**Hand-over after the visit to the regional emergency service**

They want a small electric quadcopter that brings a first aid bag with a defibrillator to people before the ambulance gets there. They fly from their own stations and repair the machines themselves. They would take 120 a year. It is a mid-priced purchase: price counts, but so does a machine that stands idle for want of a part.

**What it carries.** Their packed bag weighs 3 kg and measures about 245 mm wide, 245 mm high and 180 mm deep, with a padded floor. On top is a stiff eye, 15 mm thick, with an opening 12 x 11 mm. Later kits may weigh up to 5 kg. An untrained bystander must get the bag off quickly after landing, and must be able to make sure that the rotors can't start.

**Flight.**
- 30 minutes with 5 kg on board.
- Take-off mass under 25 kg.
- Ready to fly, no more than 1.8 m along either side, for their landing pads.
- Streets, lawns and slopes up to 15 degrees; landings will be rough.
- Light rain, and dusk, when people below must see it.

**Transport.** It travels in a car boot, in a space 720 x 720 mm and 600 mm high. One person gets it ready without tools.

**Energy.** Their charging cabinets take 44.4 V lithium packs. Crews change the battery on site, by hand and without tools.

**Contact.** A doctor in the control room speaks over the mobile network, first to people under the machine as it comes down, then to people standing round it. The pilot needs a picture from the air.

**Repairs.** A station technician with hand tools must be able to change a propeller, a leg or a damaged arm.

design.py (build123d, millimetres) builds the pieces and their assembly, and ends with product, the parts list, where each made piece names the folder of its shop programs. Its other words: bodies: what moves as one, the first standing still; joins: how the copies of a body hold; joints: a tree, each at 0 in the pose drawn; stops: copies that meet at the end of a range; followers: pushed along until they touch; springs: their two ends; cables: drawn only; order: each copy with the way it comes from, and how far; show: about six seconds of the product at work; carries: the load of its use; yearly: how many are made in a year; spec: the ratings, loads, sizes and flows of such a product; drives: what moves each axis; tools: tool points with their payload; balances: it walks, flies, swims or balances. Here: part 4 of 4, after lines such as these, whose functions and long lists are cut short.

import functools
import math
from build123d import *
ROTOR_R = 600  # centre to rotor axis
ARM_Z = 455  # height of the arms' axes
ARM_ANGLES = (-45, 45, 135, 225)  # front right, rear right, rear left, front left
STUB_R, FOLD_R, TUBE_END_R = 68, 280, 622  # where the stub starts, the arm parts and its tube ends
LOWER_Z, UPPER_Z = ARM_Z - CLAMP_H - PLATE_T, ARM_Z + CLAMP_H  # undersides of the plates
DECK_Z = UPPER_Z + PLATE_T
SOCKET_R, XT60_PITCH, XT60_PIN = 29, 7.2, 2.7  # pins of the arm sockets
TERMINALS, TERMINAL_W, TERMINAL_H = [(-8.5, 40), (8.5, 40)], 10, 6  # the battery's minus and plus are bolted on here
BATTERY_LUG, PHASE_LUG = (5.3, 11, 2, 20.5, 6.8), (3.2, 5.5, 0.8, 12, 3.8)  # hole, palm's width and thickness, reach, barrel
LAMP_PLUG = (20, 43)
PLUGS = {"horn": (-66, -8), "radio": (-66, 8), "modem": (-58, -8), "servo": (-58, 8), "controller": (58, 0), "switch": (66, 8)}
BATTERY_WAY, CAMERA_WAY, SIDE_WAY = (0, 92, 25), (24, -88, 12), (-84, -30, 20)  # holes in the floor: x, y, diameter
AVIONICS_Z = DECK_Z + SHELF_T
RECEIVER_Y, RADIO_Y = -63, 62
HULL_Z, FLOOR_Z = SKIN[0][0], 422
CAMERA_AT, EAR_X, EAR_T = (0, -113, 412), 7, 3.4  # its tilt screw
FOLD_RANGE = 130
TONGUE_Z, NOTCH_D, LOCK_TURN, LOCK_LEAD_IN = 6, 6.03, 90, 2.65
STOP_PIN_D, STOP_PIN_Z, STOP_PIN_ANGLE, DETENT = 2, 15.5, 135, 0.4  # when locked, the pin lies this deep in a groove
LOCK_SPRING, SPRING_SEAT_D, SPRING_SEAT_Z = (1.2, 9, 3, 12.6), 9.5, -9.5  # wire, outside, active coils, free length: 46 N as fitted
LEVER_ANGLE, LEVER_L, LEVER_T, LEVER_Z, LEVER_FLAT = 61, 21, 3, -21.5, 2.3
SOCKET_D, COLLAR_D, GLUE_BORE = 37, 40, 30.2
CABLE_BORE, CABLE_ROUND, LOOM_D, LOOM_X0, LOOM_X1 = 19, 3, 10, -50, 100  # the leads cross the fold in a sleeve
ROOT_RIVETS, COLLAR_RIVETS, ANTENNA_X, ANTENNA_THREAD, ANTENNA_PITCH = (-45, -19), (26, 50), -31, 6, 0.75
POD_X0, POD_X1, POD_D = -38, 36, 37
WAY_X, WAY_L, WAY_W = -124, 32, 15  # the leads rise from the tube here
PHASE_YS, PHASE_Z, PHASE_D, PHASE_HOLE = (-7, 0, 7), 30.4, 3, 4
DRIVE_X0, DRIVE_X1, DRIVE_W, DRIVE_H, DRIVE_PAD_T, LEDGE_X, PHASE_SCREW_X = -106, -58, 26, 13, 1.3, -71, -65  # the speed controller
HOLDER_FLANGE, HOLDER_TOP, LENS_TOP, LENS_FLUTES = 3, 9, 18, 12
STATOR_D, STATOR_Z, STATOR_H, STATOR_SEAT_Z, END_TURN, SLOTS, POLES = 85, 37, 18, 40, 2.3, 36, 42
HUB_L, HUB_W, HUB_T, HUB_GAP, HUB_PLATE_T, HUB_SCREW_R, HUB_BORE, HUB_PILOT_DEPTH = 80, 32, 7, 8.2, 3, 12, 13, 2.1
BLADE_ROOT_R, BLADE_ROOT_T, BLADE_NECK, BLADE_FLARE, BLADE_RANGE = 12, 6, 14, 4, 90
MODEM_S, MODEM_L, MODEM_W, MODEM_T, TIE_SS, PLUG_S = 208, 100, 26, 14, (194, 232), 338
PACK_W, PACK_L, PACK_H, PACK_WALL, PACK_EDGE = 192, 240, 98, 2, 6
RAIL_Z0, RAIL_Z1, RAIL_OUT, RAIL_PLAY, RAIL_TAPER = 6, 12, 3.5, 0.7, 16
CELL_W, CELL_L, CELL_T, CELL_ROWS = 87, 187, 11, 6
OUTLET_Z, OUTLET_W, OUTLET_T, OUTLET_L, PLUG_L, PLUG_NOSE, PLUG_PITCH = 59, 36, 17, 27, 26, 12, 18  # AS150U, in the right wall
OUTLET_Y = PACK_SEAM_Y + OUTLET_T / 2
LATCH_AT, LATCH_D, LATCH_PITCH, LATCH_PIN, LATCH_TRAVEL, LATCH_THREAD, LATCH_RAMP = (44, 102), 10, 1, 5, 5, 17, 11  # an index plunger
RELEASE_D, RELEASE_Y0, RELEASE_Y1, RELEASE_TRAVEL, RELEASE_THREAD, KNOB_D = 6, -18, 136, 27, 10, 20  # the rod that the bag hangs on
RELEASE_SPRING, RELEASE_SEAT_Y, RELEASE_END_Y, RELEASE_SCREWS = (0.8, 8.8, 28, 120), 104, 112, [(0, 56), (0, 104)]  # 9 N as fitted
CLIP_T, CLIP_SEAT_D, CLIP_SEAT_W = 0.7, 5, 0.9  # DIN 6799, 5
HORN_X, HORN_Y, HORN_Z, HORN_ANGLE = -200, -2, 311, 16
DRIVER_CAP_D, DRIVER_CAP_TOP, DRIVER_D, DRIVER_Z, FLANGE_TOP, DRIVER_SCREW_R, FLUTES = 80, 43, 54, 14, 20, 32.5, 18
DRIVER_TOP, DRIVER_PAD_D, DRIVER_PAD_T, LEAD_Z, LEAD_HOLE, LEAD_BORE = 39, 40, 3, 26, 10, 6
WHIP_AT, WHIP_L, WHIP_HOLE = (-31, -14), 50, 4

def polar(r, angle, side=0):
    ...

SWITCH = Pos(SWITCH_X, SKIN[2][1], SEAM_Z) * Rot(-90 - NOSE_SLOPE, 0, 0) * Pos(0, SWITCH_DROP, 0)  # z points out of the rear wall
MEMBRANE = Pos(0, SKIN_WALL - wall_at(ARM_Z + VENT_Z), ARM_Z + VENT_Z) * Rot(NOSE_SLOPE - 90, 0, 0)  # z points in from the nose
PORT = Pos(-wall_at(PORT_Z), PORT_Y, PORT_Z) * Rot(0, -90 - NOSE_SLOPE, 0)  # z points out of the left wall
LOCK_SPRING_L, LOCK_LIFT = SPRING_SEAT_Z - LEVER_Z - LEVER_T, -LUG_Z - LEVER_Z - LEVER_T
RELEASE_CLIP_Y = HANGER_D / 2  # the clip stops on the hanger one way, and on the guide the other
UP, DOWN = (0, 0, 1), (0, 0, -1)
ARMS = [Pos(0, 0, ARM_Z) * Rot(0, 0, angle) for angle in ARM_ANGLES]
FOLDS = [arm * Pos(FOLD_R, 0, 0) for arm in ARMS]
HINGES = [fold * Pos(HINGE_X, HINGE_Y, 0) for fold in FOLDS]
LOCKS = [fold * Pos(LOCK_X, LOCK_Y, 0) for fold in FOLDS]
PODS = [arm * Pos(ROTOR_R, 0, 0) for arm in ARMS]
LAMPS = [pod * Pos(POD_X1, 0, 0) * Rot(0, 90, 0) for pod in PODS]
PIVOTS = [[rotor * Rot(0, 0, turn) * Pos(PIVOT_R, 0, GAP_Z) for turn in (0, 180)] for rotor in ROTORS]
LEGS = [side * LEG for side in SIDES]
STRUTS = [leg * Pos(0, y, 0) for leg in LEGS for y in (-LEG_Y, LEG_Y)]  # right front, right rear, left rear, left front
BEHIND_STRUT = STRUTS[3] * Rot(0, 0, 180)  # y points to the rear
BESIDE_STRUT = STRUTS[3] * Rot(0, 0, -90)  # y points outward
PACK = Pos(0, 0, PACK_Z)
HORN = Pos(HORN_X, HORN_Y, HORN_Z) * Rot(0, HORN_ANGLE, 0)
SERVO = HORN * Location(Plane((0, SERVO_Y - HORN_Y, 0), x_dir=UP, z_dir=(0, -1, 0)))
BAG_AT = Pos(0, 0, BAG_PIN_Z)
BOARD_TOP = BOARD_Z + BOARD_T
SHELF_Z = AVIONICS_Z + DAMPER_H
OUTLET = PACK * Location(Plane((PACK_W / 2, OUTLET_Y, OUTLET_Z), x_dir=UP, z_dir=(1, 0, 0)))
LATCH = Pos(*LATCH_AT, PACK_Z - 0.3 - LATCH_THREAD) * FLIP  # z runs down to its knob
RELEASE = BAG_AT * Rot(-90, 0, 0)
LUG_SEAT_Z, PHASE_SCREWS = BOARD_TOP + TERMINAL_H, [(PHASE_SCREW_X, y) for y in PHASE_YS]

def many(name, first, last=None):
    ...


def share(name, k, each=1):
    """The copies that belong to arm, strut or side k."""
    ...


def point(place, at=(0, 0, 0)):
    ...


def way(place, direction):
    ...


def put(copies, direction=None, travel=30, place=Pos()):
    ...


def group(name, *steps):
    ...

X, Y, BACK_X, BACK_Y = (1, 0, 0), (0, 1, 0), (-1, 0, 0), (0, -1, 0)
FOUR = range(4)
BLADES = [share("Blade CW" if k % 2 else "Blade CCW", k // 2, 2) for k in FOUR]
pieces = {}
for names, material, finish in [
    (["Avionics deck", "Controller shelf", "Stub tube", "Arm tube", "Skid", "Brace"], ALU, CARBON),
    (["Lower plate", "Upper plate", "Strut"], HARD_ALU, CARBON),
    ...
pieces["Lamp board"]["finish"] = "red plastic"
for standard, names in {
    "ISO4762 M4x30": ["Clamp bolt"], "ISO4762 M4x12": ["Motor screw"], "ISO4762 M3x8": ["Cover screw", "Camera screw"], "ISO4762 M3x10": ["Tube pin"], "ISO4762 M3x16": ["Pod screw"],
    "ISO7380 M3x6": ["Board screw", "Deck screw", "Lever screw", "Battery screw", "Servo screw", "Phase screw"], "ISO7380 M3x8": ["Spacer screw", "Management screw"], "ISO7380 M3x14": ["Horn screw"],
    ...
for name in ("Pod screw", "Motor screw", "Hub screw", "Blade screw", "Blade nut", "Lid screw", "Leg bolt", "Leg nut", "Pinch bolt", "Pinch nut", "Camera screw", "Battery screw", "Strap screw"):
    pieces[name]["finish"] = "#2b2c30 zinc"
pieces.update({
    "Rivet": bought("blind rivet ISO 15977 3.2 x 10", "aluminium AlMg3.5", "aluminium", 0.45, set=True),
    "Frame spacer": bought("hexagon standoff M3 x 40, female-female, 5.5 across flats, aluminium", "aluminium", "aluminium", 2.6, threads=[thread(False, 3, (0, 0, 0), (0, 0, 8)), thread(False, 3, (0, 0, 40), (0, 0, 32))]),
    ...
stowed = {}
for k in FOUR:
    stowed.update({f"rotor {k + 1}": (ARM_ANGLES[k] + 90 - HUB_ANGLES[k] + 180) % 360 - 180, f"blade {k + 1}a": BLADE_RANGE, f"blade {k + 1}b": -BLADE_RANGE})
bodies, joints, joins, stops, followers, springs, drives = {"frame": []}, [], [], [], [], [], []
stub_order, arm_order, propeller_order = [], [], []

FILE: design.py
for k in FOUR:
    n, pod, fold, lamp = k + 1, PODS[k], FOLDS[k], LAMPS[k]
    one = lambda name: f"{name}-{n}"
    rivets = lambda first, end: share("Rivet", k, 8)[first:end]
    outers, inners, washers = share("Bearing outer ring", k, 2), share("Bearing inner ring", k, 2), share("Blade washer", k, 4)
    lugs, phase_screws = share("Phase lug", k, 3), share("Phase screw", k, 3)
    bodies[f"arm {n}"] = [*map(one, ["Fold collar", "Lock spring", "Arm tube", "Controller case", "Band screw", "Slot liner", "Speed controller", "Thermal pad", "Controller lid", "Pod clamp", "Lamp holder", "Lamp seal", "Lamp board",
                                     "Lamp lens", "Motor base", "Stator core", "Stator winding", "Bearing spacer", "Bearing circlip"]), *outers, *lugs, *phase_screws,
                          *[c for name, each in (("Lid screw", 4), ("Pod screw", 3), ("Lamp washer", 2), ("Lamp screw", 2), ("Motor screw", 4), ("Lead sleeve", 3)) for c in share(name, k, each)], *rivets(4, 8)]
    bodies[f"lock {n}"] = [*map(one, ["Lock shaft", "Stop pin", "Lock lever", "Lever washer", "Lever screw"])]
    bodies[f"rotor {n}"] = [*map(one, ["Motor bell", "Flux ring", "Magnet set", "Motor shaft", "Wave washer", "Shaft cap", "Shaft screw", "Propeller hub", "Hub plate"]), *inners, *washers,
                            *share("Hub screw", k, 4), *share("Blade sleeve", k, 2), *share("Blade screw", k, 2), *share("Blade nut", k, 2)]
    joints += [  # the lock holds the arm open; folded, it lies loose against its stop
        {"name": f"fold {n}", "type": "hinge", "on": "frame", "moves": f"arm {n}", "at": point(HINGES[k]), "axis": DOWN, "range": [0, FOLD_RANGE], "after": {f"lock {n}.turn": -LOCK_TURN, **stowed}, "holds_by": [one("Lock shaft"), one("Fold root")]},
        {"name": f"lock {n}", "type": "turn-slide", "on": f"arm {n}", "moves": f"lock {n}", "at": point(LOCKS[k]), "axis": UP, "range": {"turn": [-LOCK_TURN, 0], "slide": [0, LOCK_LIFT]}, "holds_by": [one("Stop pin"), one("Fold collar")]},
        {"name": f"rotor {n}", "type": "hinge", "on": f"arm {n}", "moves": f"rotor {n}", "at": point(pod, (0, 0, STATOR_Z)), "axis": UP}]
    stops += [{"joint": f"fold {n}", "at": at, "between": [one("Fold collar"), one("Fold root")]} for at in (0, FOLD_RANGE)]
    stops += [{"joint": f"lock {n}.turn", "at": at, "between": [one("Stop pin"), one("Fold collar")]} for at in (0, -LOCK_TURN)]
    followers.append({"joint": f"lock {n}.slide", "between": [one("Stop pin"), one("Fold collar")], "toward": -1})
    springs.append({"copy": one("Lock spring"), "from": [f"lock {n}", point(LOCKS[k], (0, 0, LEVER_Z + LEVER_T))], "to": [f"arm {n}", point(LOCKS[k], (0, 0, SPRING_SEAT_Z))]})
    drives.append({"joint": f"rotor {n}", "by": [one("Stator core"), one("Magnet set")], "rated": 2.4, "peak": 3.5, "speed": 23200})
    for letter, blade, pivot in zip("ab", BLADES[k], PIVOTS[k]):  # they swing freely, and the spin holds them straight
        bodies[f"blade {n}{letter}"] = [blade]
        joints.append({"name": f"blade {n}{letter}", "type": "hinge", "on": f"rotor {n}", "moves": f"blade {n}{letter}", "at": point(pivot, (0, 0, HUB_GAP / 2)), "axis": UP, "range": [-BLADE_RANGE, BLADE_RANGE]})
        stops += [{"joint": f"blade {n}{letter}", "at": at, "between": [blade, one("Propeller hub")]} for at in (-BLADE_RANGE, BLADE_RANGE)]
    joins += [[one(a), one(b), how] for a, b, how in [
        ("Stub tube", "Fold root", "glue"), ("Fold seal", "Fold root", "glue"), ("Arm tube", "Fold collar", "glue"), ("Hinge clip", "Hinge pin", "snap"), ("Stop pin", "Lock shaft", "press"), ("Pod clamp", "Arm tube", "clamp"), ("Pod clamp", "Lamp holder", "glue"),
        ("Controller case", "Arm tube", "clamp"), ("Slot liner", "Controller case", "glue"), ("Speed controller", "Controller case", "glue"), ("Thermal pad", "Speed controller", "glue"),
        ("Stator core", "Motor base", "glue"), ("Bearing circlip", "Motor base", "snap"), ("Motor shaft", "Motor bell", "press"), ("Flux ring", "Motor bell", "glue"), ("Magnet set", "Flux ring", "glue")]]
    joins += [[c, one("Motor base"), "glue"] for c in outers] + [[c, one("Motor shaft"), "glue"] for c in inners]
    joins += [[c, one("Motor base"), "press"] for c in share("Lead sleeve", k, 3)] + [[one("Arm plug"), "Power board-1", "solder"]]
    stub_order += [
        group(f"stub {n}", put(one("Stub tube")), put(one("Fold root"), X, 60, pod), put(rivets(0, 2), BACK_Y, 20, pod), put(rivets(2, 4), Y, 20, pod), put(one("Fold seal"), X, 25, pod)), put(f"@stub {n}", X, 90, pod)]
    arm_order += [
        group(f"bell {n}", put(one("Motor bell")), put(one("Motor shaft"), UP, 50), put(one("Flux ring"), DOWN), put(one("Magnet set"), DOWN)),
        group(f"motor {n}", put(one("Motor base")), put(share("Lead sleeve", k, 3), BACK_X, 10, pod), put([outers[0], inners[0]], UP, 40), put(one("Bearing spacer"), UP, 40), put([outers[1], inners[1]], UP), put(one("Bearing circlip"), UP),
              put([one("Stator core"), one("Stator winding")], UP, 40), put(one("Wave washer"), UP), put(f"@bell {n}", UP, 50), put(one("Shaft cap"), DOWN), put(one("Shaft screw"), DOWN)),
        group(f"lamp {n}", put(one("Lamp holder")), put(one("Lamp seal"), UP, 10, lamp), put(one("Lamp board"), UP, 10, lamp), put(one("Lamp lens"), UP, 20, lamp),
              put(share("Lamp washer", k, 2), UP, 20, lamp), put(share("Lamp screw", k, 2), UP, 20, lamp)),
        group(f"outer arm {n}", put(one("Arm tube")), put(one("Fold collar"), BACK_X, 80, pod), put(rivets(4, 6), UP), put(one("Controller case"), X, 190, pod), put(one("Slot liner"), UP), put(one("Band screw"), DOWN),
              put(one("Pod clamp"), X, 80, pod), put(f"@lamp {n}", X, 30, pod), put(share("Pod screw", k, 3), BACK_Y, 30, pod), put(rivets(6, 7), BACK_Y, 20, pod), put(rivets(7, 8), Y, 20, pod),
              put(one("Speed controller"), UP), put(f"@motor {n}", UP), put(share("Motor screw", k, 4), DOWN), put(lugs, UP), put(phase_screws, UP),
              put(one("Thermal pad"), UP), put(one("Controller lid"), UP, 40), put(share("Lid screw", k, 4), UP, 40)),
        put(f"@outer arm {n}", X, 30, pod), put(one("Hinge pin"), UP, 60), put(one("Hinge clip"), BACK_X, 15, pod),
        put(one("Lock shaft"), UP, 50), put(one("Stop pin"), (*polar(1, STOP_PIN_ANGLE), 0), 15, pod), *[put(one(name), DOWN) for name in ("Lock spring", "Lock lever", "Lever washer", "Lever screw")]]
    propeller_order += [  # blades are paired by weight, and propeller and bell are balanced, for which there is no step
        group(f"propeller {n}", put(one("Propeller hub")), put(share("Blade sleeve", k, 2), UP), put(washers[::2], UP), put(BLADES[k], UP), put(washers[1::2], UP), put(one("Hub plate"), UP),
              put(share("Blade nut", k, 2), DOWN, 10), put(share("Blade screw", k, 2), UP)),
        put(f"@propeller {n}", UP), put(share("Hub screw", k, 4), UP, 40)]
    joins += [[f"Tray bracket-{k // 2 + 1}", one("Strut"), "clamp"], [one("Skid tee"), one("Strut"), "clamp"], [one("Brace tee"), one("Strut"), "clamp"], [one("Skid tee"), f"Skid-{k // 2 + 1}", "clamp"],
              [one("Skid cap"), f"Skid-{k // 2 + 1}", "press"]]

ALL_GROMMETS = ["Battery grommet-1", "Camera grommet-1", "Side grommet-1"]
BAG_PARTS = ["Bag-1", "Bag loop-1", "Bag flap-1", "Bag patch-1", "Bag zip-1", "Bag pocket-1", "Bag tape-1", "Bag ring-1", "Bag ring-2", "Bag pad-1", "Defibrillator-1", "Glasses case-1"]
CELLS = many("Cell", 1, 2 * CELL_ROWS)
bodies["horn"] = ["Horn-1", "Servo output-1", "Horn screw-1", "Horn driver-1", "Driver pad-1", "Driver cap-1", "Horn whip-1", "Lead bush-1", *many("Driver screw", 1, 3)]
bodies["bag"] = BAG_PARTS
bodies["release"] = ["Release rod-1", "Release clip-1", "Release knob-1"]
bodies["latch"] = ["Latch pin-1"]
bodies["battery"] = ["Battery front-1", "Battery rear-1", "Management board-1", "Battery outlet-1", "Battery strap-1", *CELLS, *many("Cell leaf", 1, CELL_ROWS - 1), *many("Insert", 9, 10),
                     *[c for name, count in (("Cell pad", 2), ("Side pad", 2), ("End pad", 2), ("Strap screw", 2), ("Battery insert", 4), ("Battery screw", 4), ("Management screw", 4)) for c in many(name, 1, count)]]
bodies["plug"] = ["Battery plug-1"]
joints += [{"name": "horn tilt", "type": "hinge", "on": "frame", "moves": "horn", "at": point(SERVO, (0, 0, 8)), "axis": Y, "range": [-HORN_ANGLE, 90 - HORN_ANGLE]},
           {"name": "bag swing", "type": "hinge", "on": "frame", "moves": "bag", "at": point(BAG_AT), "axis": Y, "slack": True},
           {"name": "bag release", "type": "slide", "on": "frame", "moves": "release", "at": point(BAG_AT), "axis": Y, "range": [0, RELEASE_TRAVEL]},
           {"name": "battery latch", "type": "slide", "on": "frame", "moves": "latch", "at": point(LATCH), "axis": DOWN, "range": [0, LATCH_TRAVEL]},
           {"name": "battery slide", "type": "slide", "on": "frame", "moves": "battery", "at": point(PACK, (0, 0, RAIL_Z0)), "axis": BACK_Y, "range": [0, PACK_L], "comes_out": True,
            "after": {"battery latch": LATCH_TRAVEL}, "holds_by": ["Latch pin-1", "Battery rear-1"]},
           {"name": "battery plug", "type": "slide", "on": "frame", "moves": "plug", "at": point(OUTLET), "axis": X, "range": [0, PLUG_NOSE + 3], "loose": True}]  # its sprung contacts hold it
stops += [{"joint": "bag release", "at": 0, "between": ["Release clip-1", "Bag hanger-1"]}, {"joint": "bag release", "at": RELEASE_TRAVEL, "between": ["Release clip-1", "Release guide-1"]},
          {"joint": "battery slide", "at": 0, "between": ["Battery front-1", "Tray bracket-1"]}]
springs.append({"copy": "Release spring-1", "from": ["release", point(RELEASE, (0, 0, RELEASE_CLIP_Y + CLIP_T))], "to": ["frame", point(RELEASE, (0, 0, RELEASE_SEAT_Y))]})
drives.append({"joint": "horn tilt", "by": ["Servo case-1", "Servo output-1"], "rated": 0.55, "peak": 1.7, "speed": 60})
joins += [[c, "Lower plate-1", "press"] for c in many("Cover nut", 1, 4) + many("Board post", 1, 6)] + [[c, "Upper plate-1", "press"] for c in many("Cover nut", 5, 8) + many("Deck nut", 1, 4)]
joins += [[c, "Lower plate-1", "snap"] for c in ALL_GROMMETS] + [[c, plate, "snap"] for c in many("Damper", 1, 4) for plate in ("Avionics deck-1", "Controller shelf-1")]
# The knurled inserts are melted in
joins += [[c, f"Tray bracket-{side + 1}", "press"] for side in (0, 1) for c in share("Insert", side, 4)] + [[c, "Battery front-1", "press"] for c in many("Insert", 9, 10)]
joins += [[c, "Battery rear-1", "press"] for c in many("Battery insert", 1, 4)] + [[c, "Release guide-1", "press"] for c in many("Guide insert", 1, 2)]
# Cells, foam and avionics are stuck with double-sided tape
LAYERS = ["Cell pad-1", *many("Cell leaf", 1, CELL_ROWS - 1), "Cell pad-2"]
joins += [[c, pad, "glue"] for row in range(CELL_ROWS) for c in share("Cell", row, 2) for pad in LAYERS[row:row + 2]]
joins += [[f"{pad}-{n}", CELLS[CELL_ROWS + n - 1], "glue"] for pad in ("Side pad", "End pad") for n in (1, 2)]
joins += [["Flight controller-1", "Controller shelf-1", "glue"], ["Satellite receiver-1", "Avionics deck-1", "glue"], ["Radio-1", "Avionics deck-1", "glue"], ["Canopy gasket-1", "Upper plate-1", "glue"],
          ["Driver pad-1", "Horn driver-1", "glue"], ["Vent membrane-1", "Hull-1", "glue"]]
joins += [*[[c, "Management board-1", "solder"] for c in [*CELLS, "Battery outlet-1"]], *[[c, "Power board-1", "solder"] for c in many("Battery terminal", 1, 2)],
          ["Safety switch-1", "Hull-1", "snap"], ["Port plug-1", "Hull-1", "snap"], ["Release clip-1", "Release rod-1", "snap"], ["Lead bush-1", "Driver cap-1", "press"], ["Horn whip-1", "Driver cap-1", "glue"],
          *[[tie, c, "tie"] for tie, held in (("Modem tie-1", "Modem-1"), ("Modem tie-2", "Modem-1"), ("Plug tie-1", "Horn plug-1")) for c in (held, "Strut-4")]]

leg_order = []
for side, leg in enumerate(LEGS):
    a, b = 2 * side + 1, 2 * side + 2
    pair = lambda name, skip=0: [f"{name}-{a + skip}", f"{name}-{b + skip}"]
    bolted = lambda skip: [put(pair("Leg bolt", skip), X, 35, leg), put(pair("Leg nut", skip), BACK_X, 8, leg)]
    leg_order += [
        group(f"tray bracket {side + 1}", put(f"Tray bracket-{side + 1}"), put(share("Insert", side, 4), DOWN, 10)),
        group(f"leg {side + 1}", put(f"Brace-{side + 1}"), put(f"Brace tee-{a}", BACK_Y, 30, leg), put(f"Brace tee-{b}", Y, 30, leg), put(pair("Strut"), UP, 160, leg), *bolted(8),
              put(pair("Skid tee"), DOWN, 30, leg), put(f"Skid-{side + 1}", Y, 300, leg), *bolted(0), *bolted(12), put(f"Skid cap-{a}", BACK_Y, 35, leg), put(f"Skid cap-{b}", Y, 35, leg),
              put(f"@tray bracket {side + 1}", UP, 170, leg), put(pair("Pinch bolt"), BACK_Y, 25, leg), put(pair("Pinch nut"), Y, 8, leg)),
        put(f"@leg {side + 1}", DOWN, 35, leg), *bolted(4)]

# Screws in tapped metal go in with medium threadlocker, which is not listed
order = [
    group("lower deck", put("Lower plate-1"), put(many("Cover nut", 1, 4) + ALL_GROMMETS, UP), put(many("Board post", 1, 6), DOWN), put(many("Frame spacer", 1, 4), UP), put(many("Spacer screw", 1, 4), DOWN),
          put(many("Clamp saddle", 1, 8), UP), put(many("Saddle screw", 1, 16), DOWN)),
    group("power board", put("Power board-1"), put(many("Arm plug", 1, 4) + many("Battery terminal", 1, 2), UP)),
    group("upper deck", put("Upper plate-1"), put(many("Cover nut", 5, 8) + many("Deck nut", 1, 4), DOWN)),
    group("avionics", put("Avionics deck-1"), put(many("Damper", 1, 4), UP), put("Controller shelf-1", UP), put(["Flight controller-1", "Satellite receiver-1", "Radio-1"], UP)),
    put("Hull-1"), put("Vent membrane-1", UP, 10, MEMBRANE), put("Port plug-1", UP, 10, PORT), put("@lower deck", UP, 60), put(many("Cover screw", 1, 4), DOWN),
    *[put(share("Leg socket", side, 2), DOWN, 50, leg) for side, leg in enumerate(LEGS)], put(many("Socket screw", 1, 8), UP, 60),
    put("Safety switch-1", UP, 30, SWITCH), *stub_order,  # the stubs lie in open saddles, and are pinned before the clamps are drawn shut
    put(many("Clamp cap", 1, 8), UP, 40), put("@upper deck", UP), put(many("Spacer screw", 5, 8), UP), put(many("Tube pin", 1, 4), UP), put(many("Clamp bolt", 1, 16), UP, 60),
    *arm_order, put(many("Antenna", 1, 2), DOWN, 15),
    put("@power board", UP, 60), put(many("Board screw", 1, 6), UP, 50), put(many("Battery lug", 1, 2), UP, 50), put(many("Terminal screw", 1, 2), UP, 50),
    put("@avionics", UP), put(many("Deck screw", 1, 4), UP),
    put("Canopy gasket-1", UP), put("Canopy-1", UP, 60), put(many("Canopy washer", 1, 4), UP, 40), put(many("Cover screw", 5, 8), UP, 40),
    put("Belly cover-1", DOWN), put(many("Belly screw", 1, 4), DOWN), put("Camera-1", DOWN), put("Camera screw-1", BACK_X, 15), put("Camera screw-2", X, 15),
    *leg_order,
    group("release", put("Release guide-1"), put(many("Guide insert", 1, 2), UP, 10), put("Release spring-1", BACK_Y, 60), put("Release rod-1", Y, 140), put("Release clip-1", BACK_X, 15), put("Release knob-1", Y, 15)),
    group("latch", put(["Latch body-1", "Latch pin-1"]), put("Latch nut-1", UP, 20)),
    group("tray", put("Tray-1"), put("Bag hanger-1", DOWN), put(many("Hanger screw", 1, 4), UP), {"put": ["@release"], "path": [[0, 40, 0], [0, 0, -30]]}, put(many("Guide screw", 1, 2), UP), put("@latch", DOWN, 15)),
    put("@tray", DOWN), put(many("Tray screw", 1, 6), DOWN),
    group("horn", put("Horn-1"), put("Horn driver-1", UP, 30, HORN), put("Driver pad-1", UP, 10, HORN), put("Driver cap-1", UP, 40, HORN), put(many("Driver screw", 1, 3), UP, 40, HORN),
          put("Lead bush-1", X, 15, HORN), put("Horn whip-1", UP, 10, HORN)),
    group("horn mount", put("Horn bracket-1"), put(["Servo case-1", "Servo output-1"], Y, 40), put(many("Servo washer", 1, 4), Y), put(many("Servo screw", 1, 4), Y)),
    {"put": ["@horn mount"], "path": [[0, 0, -2], [0, -32, 0], [-150, 0, 0]]}, put(many("Bracket screw", 1, 2), DOWN),
    {"put": ["@horn"], "path": [[0, -16, 0], [-150, 0, 0]]}, put("Horn screw-1", BACK_X, 40, HORN),
    put("Modem-1", BACK_X, 30, STRUTS[3]), put("Horn plug-1", Y, 20, STRUTS[3]), {"put": ["Modem tie-1", "Modem tie-2", "Plug tie-1"], "in_place": "tied"},
    *propeller_order,
    group("management", put("Management board-1"), put("Battery outlet-1", Y)),
    group("cell stack", put(LAYERS[0]), *[put(copy, UP) for row in range(CELL_ROWS) for copy in (*share("Cell", row, 2), LAYERS[row + 1])],
          put("Side pad-1", BACK_X), put("Side pad-2", X), put("End pad-1", BACK_Y), put("End pad-2", Y), put("@management", Y)),
    group("battery rear", put("Battery rear-1"), put(many("Battery insert", 1, 2), BACK_X, 10), put(many("Battery insert", 3, 4), X, 10)),
    group("battery", put("Battery front-1"), put(many("Insert", 9, 10), UP, 10), put("Battery strap-1", UP), put(many("Strap screw", 1, 2), UP), put("@cell stack", Y, 210), put("@battery rear", Y, 45),
          put(many("Battery screw", 1, 2), BACK_X), put(many("Battery screw", 3, 4), X), put(many("Management screw", 1, 4), Y, 45)),
    {**put("@battery", BACK_Y, PACK_L), "aside": {"Latch pin-1": [0, 0, -LATCH_TRAVEL]}}, put("Battery plug-1", X, PLUG_NOSE + 3),
    {"put": BAG_PARTS, "path": [[36, 0, 0], [0, -240, 0]], "aside": {copy: [0, RELEASE_TRAVEL, 0] for copy in bodies["release"]}},
]


def cable(d, colour, *runs):
    """Each run is a body, a place, and the points on it with the cable's direction there."""
    return {"d": d, "finish": f"{colour} rubber", "through": [[body, point(place, at), way(place, Vector(to).normalized())] for body, place, spots in runs for at, to in spots]}


def coil(phase, start=FOLD_R + LOOM_X1 + 5, end=ROTOR_R + WAY_X - WAY_L / 2, radius=9.5, steps=9):
    """Slack for the fold, which draws out about 50 mm: behind the sleeve a lead lies in loose quarter turns, and gives 79 mm."""
    lead = (end - start) / (steps * math.pi / 2)
    return [((start + (end - start) * n / steps, *polar(radius, phase + 90 * n)), (lead, *polar(radius, phase + 90 * n + 90))) for n in range(steps + 1)]


# Rails. Battery 44.4 V, 51 A in hover, 150 A peak: cells - management board with its 200 A fuse - outlet - plug - two 8 AWG leads - lugs bolted to the power board.
# Motor rail 44.4 V, 4 x 37 A peak: its return runs through the power board's transistors, whose gates are fed from the battery itself. The safety switch shorts the gates, which cuts the rotors only.
#   Before they conduct, a fifth transistor charges the speed controllers through a resistor.
#   Each arm plug - two 12 AWG leads - 60 A speed controller - three phase leads, 37 A peak - stator. Throttle and telemetry come from the flight controller. No brakes, no encoders.
# 5.3 V, 3 A from a converter of its own: flight controller, which feeds the satellite receiver. The other 5 V rail backs it up through a diode.
# 5 V, 4 A from the power board, each through its own fuse: modem; the horn's servo, 2.5 A at stall.
# 12 V, 3 A from the power board, each through its own fuse: four tip lamps; radio, which feeds the camera; through the plug on the strut, the horn's amplifier.
# Signals: flight controller - servo, modem, radio, satellite receiver and management board. Modem - audio lead - horn's amplifier. Radio - coaxial leads - antennas.
# The lamps' leads are sealed into their holders with silicone, which is not drawn
cables = []
WORLD, AVIONICS_PORT = Pos(), AVIONICS_Z + 6
for k in FOUR:
    arm, link = ARMS[k], f"arm {k + 1}"
    plug_z = BOARD_TOP + 4.1 - ARM_Z
    in_loom = lambda y, z: [("frame", arm, [((FOLD_R + x, y, z), X) for x in (LOOM_X0, -12)]), (link, arm, [((FOLD_R + x, y, z), X) for x in (16, LOOM_X1 - 10)])]
    along = lambda y, z, phase: [("frame", arm, [((130, y, z), X)]), *in_loom(y, z), (link, arm, coil(phase))]
    rising = lambda y: (link, PODS[k], [((WAY_X - 3, y, 13), (1, 0, 1)), ((DRIVE_X0, y, 26), X)])
    cables.append(cable(LOOM_D, "black", *in_loom(0, 0)))  # a stiff braided sleeve, too thick to be nipped: its free end slides in the outer tube and pushes the leads back
    for y, colour, phase in ((-2.05, "red", 200), (2.05, "black", 340)):
        cables.append(cable(4, colour, ("frame", arm, [((SOCKET_R + 31, math.copysign(XT60_PITCH / 2, y), plug_z), X)]), *along(y, -0.6, phase), rising(2 * y)))
    side = math.copysign(1, math.cos(math.radians(ARM_ANGLES[k])))
    fore = math.copysign(1, math.sin(math.radians(ARM_ANGLES[k])))
    cables.append(cable(2.5, "white", ("frame", WORLD, [((side * 30, fore * 15, SHELF_Z + 8), (side, 0, 0)), ((side * 54, fore * 15, UPPER_Z + 4), DOWN), ((side * 44, fore * 24, ARM_Z + 9), (-side, fore, -0.4))]),
                        ("frame", arm, [((STUB_R, 4, 4), X)]), *along(0, 2.6, 90), rising(0)))
    for y, colour, phase in ((-0.85, "red", 260), (0.85, "black", 280)):
        cables.append(cable(1.6, colour, ("frame", WORLD, [((side * LAMP_PLUG[0], fore * LAMP_PLUG[1] + y, BOARD_TOP), UP)]), ("frame", arm, [((STUB_R - 4, 4 * side * fore + y, 2), X)]), *along(y, -3.3, phase),
                            (link, PODS[k], [((WAY_X, y + 4, -5), X), ((10, y, -2), X), ((POD_X1 + HOLDER_TOP, y, 0), X)])))
    cables += [cable(PHASE_D, "black", (link, PODS[k], [((PHASE_SCREW_X + PHASE_LUG[3], y, PHASE_Z), X), ((-38, y, PHASE_Z), X)])) for y in PHASE_YS]
for side, k in ((1, 0), (-1, 3)):
    cables.append(cable(1.8, "black", ("frame", WORLD, [((side * 29, RADIO_Y - 6, AVIONICS_PORT), (side, 0, 0)), ((side * 56, 34, DECK_Z + 7), BACK_Y), ((side * 60, 4, UPPER_Z - 2), (0, -1, -0.8)), ((side * 42, -22, ARM_Z + 13), (-side * 0.4, -1, -0.1))]),
                        ("frame", ARMS[k], [((STUB_R, 0, 8), X), ((FOLD_R - 80, 0, 7), X), ((FOLD_R - 52, -8, -4), (1, 0, -0.3)), ((FOLD_R + ANTENNA_X, 0, -SOCKET_D / 2 + 4.5), (0.3, 0.5, -1))])))
# the battery's leads leave its plug in a loop, so that the plug pulls out freely
from_plug = lambda pin, x, y: [("plug", OUTLET, [((pin, 0, PLUG_L), UP)]),
                               ("frame", WORLD, [((152 - pin / 2, OUTLET_Y + y, 360), UP), ((116, OUTLET_Y + y, 392), BACK_X), ((24 + x, OUTLET_Y + y, 394), BACK_X),
                                                 *[((x, BATTERY_WAY[1] + y, z), UP) for z in (HULL_Z, LOWER_Z + 2)]])]
for (x, y), side in zip(TERMINALS, (-1, 1)):
    cables.append(cable(6, "black", *from_plug(side * PLUG_PITCH / 2, side * 3.5, side * 3.2), ("frame", WORLD, [((x, y + BATTERY_LUG[3], LUG_SEAT_Z + BATTERY_LUG[4] / 2), BACK_Y)])))
cables.append(cable(2.5, "black", *from_plug(0, -2, 7), ("frame", WORLD, [((12, 74, ARM_Z + 9), (0.5, -1, 0)), ((48, 22, ARM_Z + 14), (0.6, -1, 0.2)), ((56, 6, UPPER_Z + 4), UP), ((30, 5, SHELF_Z + 8), BACK_X)])))
for x in (-2.5, 2.5):
    cables.append(cable(1.6, "red", ("frame", SWITCH, [((x, 0, -17.1), DOWN)]), ("frame", WORLD, [((28 + x, 72, BOARD_TOP + 24), (0, -1, 0.1)), ((48 + x, 30, BOARD_TOP + 27), (0.7, -1, 0)),
                                                            ((PLUGS["switch"][0], PLUGS["switch"][1] + x / 2.5, BOARD_TOP), DOWN)])))
from_board = lambda plug, dx: [((PLUGS[plug][0], PLUGS[plug][1] + dx / 3, BOARD_TOP), UP)]
out_of_hull = lambda dx, dy: [((-78 + dx, -22 + dy, BOARD_TOP + 16), (-0.6, -0.8, 0)), *[((SIDE_WAY[0] + dx, SIDE_WAY[1] + dy, z), DOWN) for z in (LOWER_Z + 1, HULL_Z)]]
to_modem = lambda dx, dy: [("frame", WORLD, out_of_hull(dx, dy) + [((dx - 111, dy - 37, 372), (-0.4, 0, -1))]),
                           ("frame", BEHIND_STRUT, [((dy - 1, 18, 335), DOWN), ((dy - 1, 16, 290), DOWN), ((dy - 1, 15, MODEM_S + MODEM_L / 2), DOWN)])]
to_servo = lambda d: [("frame", WORLD, out_of_hull(d - 1, 3) + [((d - 120, 10, 385), (-0.6, 1, -0.3)), ((-170, 78 - d, 362), (-1, 0.2, -0.6))]), ("frame", SERVO, [((10.1, d, -22.7), BACK_X)])]
for dx, dy, y in ((-3, -2, -3.6), (1, -4, 3.6)):
    cables.append(cable(2.6, "red", ("frame", WORLD, from_board("horn", dx) + out_of_hull(dx, dy) + [((-111 + dx, -42 + dy, 378), (-0.4, 0, -1))]),
                        ("frame", BESIDE_STRUT, [((14, 12, PLUG_S + 36), (-0.5, 0.3, -1)), ((y, 12, PLUG_S + 15), DOWN)])))
cables += [
    cable(4, "red", ("frame", BESIDE_STRUT, [((0, 12, PLUG_S - 15), (0.5, 0.4, -1)), ((16, 24, PLUG_S - 32), (0.8, 0.3, -1)), ((34, 30, PLUG_S - 42), (1, 0.1, 0))]),
          ("horn", HORN, [((58, -6, 22), (-1, 0.2, 0.4)), ((DRIVER_CAP_D / 2 + 2, -0.9, LEAD_Z), BACK_X), ((DRIVER_D / 2, -0.9, LEAD_Z), BACK_X)])),
    cable(1.8, "black", ("frame", BEHIND_STRUT, [((-8, 17, MODEM_S + MODEM_L / 2), UP), ((-12, 30, 284), (0, 0.8, 1)), ((-6, 62, 300), (0.5, 0.8, 0.5))]),
          ("horn", HORN, [((58, 4, 22), (-1, -0.2, 0.4)), ((DRIVER_CAP_D / 2 + 2, 2, LEAD_Z), BACK_X), ((DRIVER_D / 2, 2, LEAD_Z), BACK_X)])),
    cable(1.2, "black", ("horn", HORN, [((*WHIP_AT, DRIVER_CAP_TOP - 2), DOWN), ((-24.6, -11.1, 30), (0.9, 0.4, 0))])),
    cable(2.6, "black", ("frame", WORLD, from_board("modem", 3)), *to_modem(3, 1)),
    cable(1.8, "black", ("frame", WORLD, [((-20, -22, SHELF_Z + 10), BACK_Y), ((-44, -36, SHELF_Z + 7), (-1, 0, -0.4)), ((-58, -26, UPPER_Z), (-0.4, 0.2, -1))]), *to_modem(3.5, -1.5)),
    *[cable(1.2, colour, ("frame", WORLD, from_board("servo", 2 * d)), *to_servo(d)) for d, colour in ((-1.2, "black"), (0, "red"))],
    cable(1.2, "black", ("frame", WORLD, [((-30, 5, SHELF_Z + 8), BACK_X), ((-58, -4, UPPER_Z + 2), (-0.3, -0.5, -1))]), *to_servo(1.2)),
    cable(2.6, "grey", ("frame", WORLD, [((18, CAMERA_AT[1], CAMERA_AT[2] - 14), X), ((40, -102, 400), (0, 1, 0.2)), ((*CAMERA_WAY[:2], HULL_Z), UP), ((*CAMERA_WAY[:2], LOWER_Z + 4), UP), ((14, -50, ARM_Z + 6), Y), ((52, 0, UPPER_Z - 6), (0.6, 0.6, 0.6)),
                                         ((66, 22, DECK_Z + 6), (0, 1, 0.4)), ((29, RADIO_Y + 6, AVIONICS_PORT), BACK_X)])),
    cable(3, "grey", ("frame", WORLD, [((*PLUGS["controller"], BOARD_TOP), UP), ((60, -5, UPPER_Z + 4), UP), ((30, -5, SHELF_Z + 8), BACK_X)])),
    cable(2.5, "grey", ("frame", WORLD, [((*PLUGS["radio"], BOARD_TOP), UP), ((-70, 12, UPPER_Z + 2), UP), ((-60, 44, DECK_Z + 13), Y), ((-29, RADIO_Y + 6, AVIONICS_PORT), X)])),
    cable(2.5, "black", ("frame", WORLD, [((-25, RECEIVER_Y, AVIONICS_PORT), BACK_X), ((-58, -30, DECK_Z + 14), Y), ((-30, -5, SHELF_Z + 8), X)])),
    cable(2.5, "black", ("frame", WORLD, [((-20, RADIO_Y - 18, AVIONICS_PORT + 3), BACK_Y), ((-20, 22, SHELF_Z + 10), BACK_Y)])),
]

spin = lambda turns: {f"rotor {k + 1}": (-360 if k % 2 else 360) * turns + stowed[f"rotor {k + 1}"] for k in FOUR}
every = lambda joint, value: {joint.format(k + 1): value for k in FOUR}
product = {
    "name": "Medical delivery quadcopter",
    "yearly": 120,
    "pieces": pieces,
    "bodies": bodies,
    "joins": joins,
    "joints": joints,
    "stops": stops,
    "followers": followers,
    "springs": springs,
    "drives": drives,
    "tools": [{"on": "Bag hanger-1", "at": point(BAG_AT), "payload_kg": 5}],
    "balances": True,
    "carries": [{"on": ["Release rod-1"], "newtons": 50}],
    "cables": cables,
    "order": order,
    "show": [
        {"light": True, "seconds": 0.3},
        {"move": spin(1), "seconds": 1},
        {"move": {**spin(5), "horn tilt": 60}, "seconds": 1.6, "steady": True},
        {"move": {**spin(6), "horn tilt": 0}, "seconds": 1},
        {"move": {**stowed, **spin(6), **every("lock {}.turn", -LOCK_TURN)}, "seconds": 0.8},
        {"move": every("fold {}", FOLD_RANGE), "seconds": 1.4},
    ],
    "spec": {"grams": 15800, "volts": 44.4, "watts": 2250, "run_hours": 0.5, "loads": [{"on": "Propeller hub-1", "newtons": 99, "way": UP}]},
}
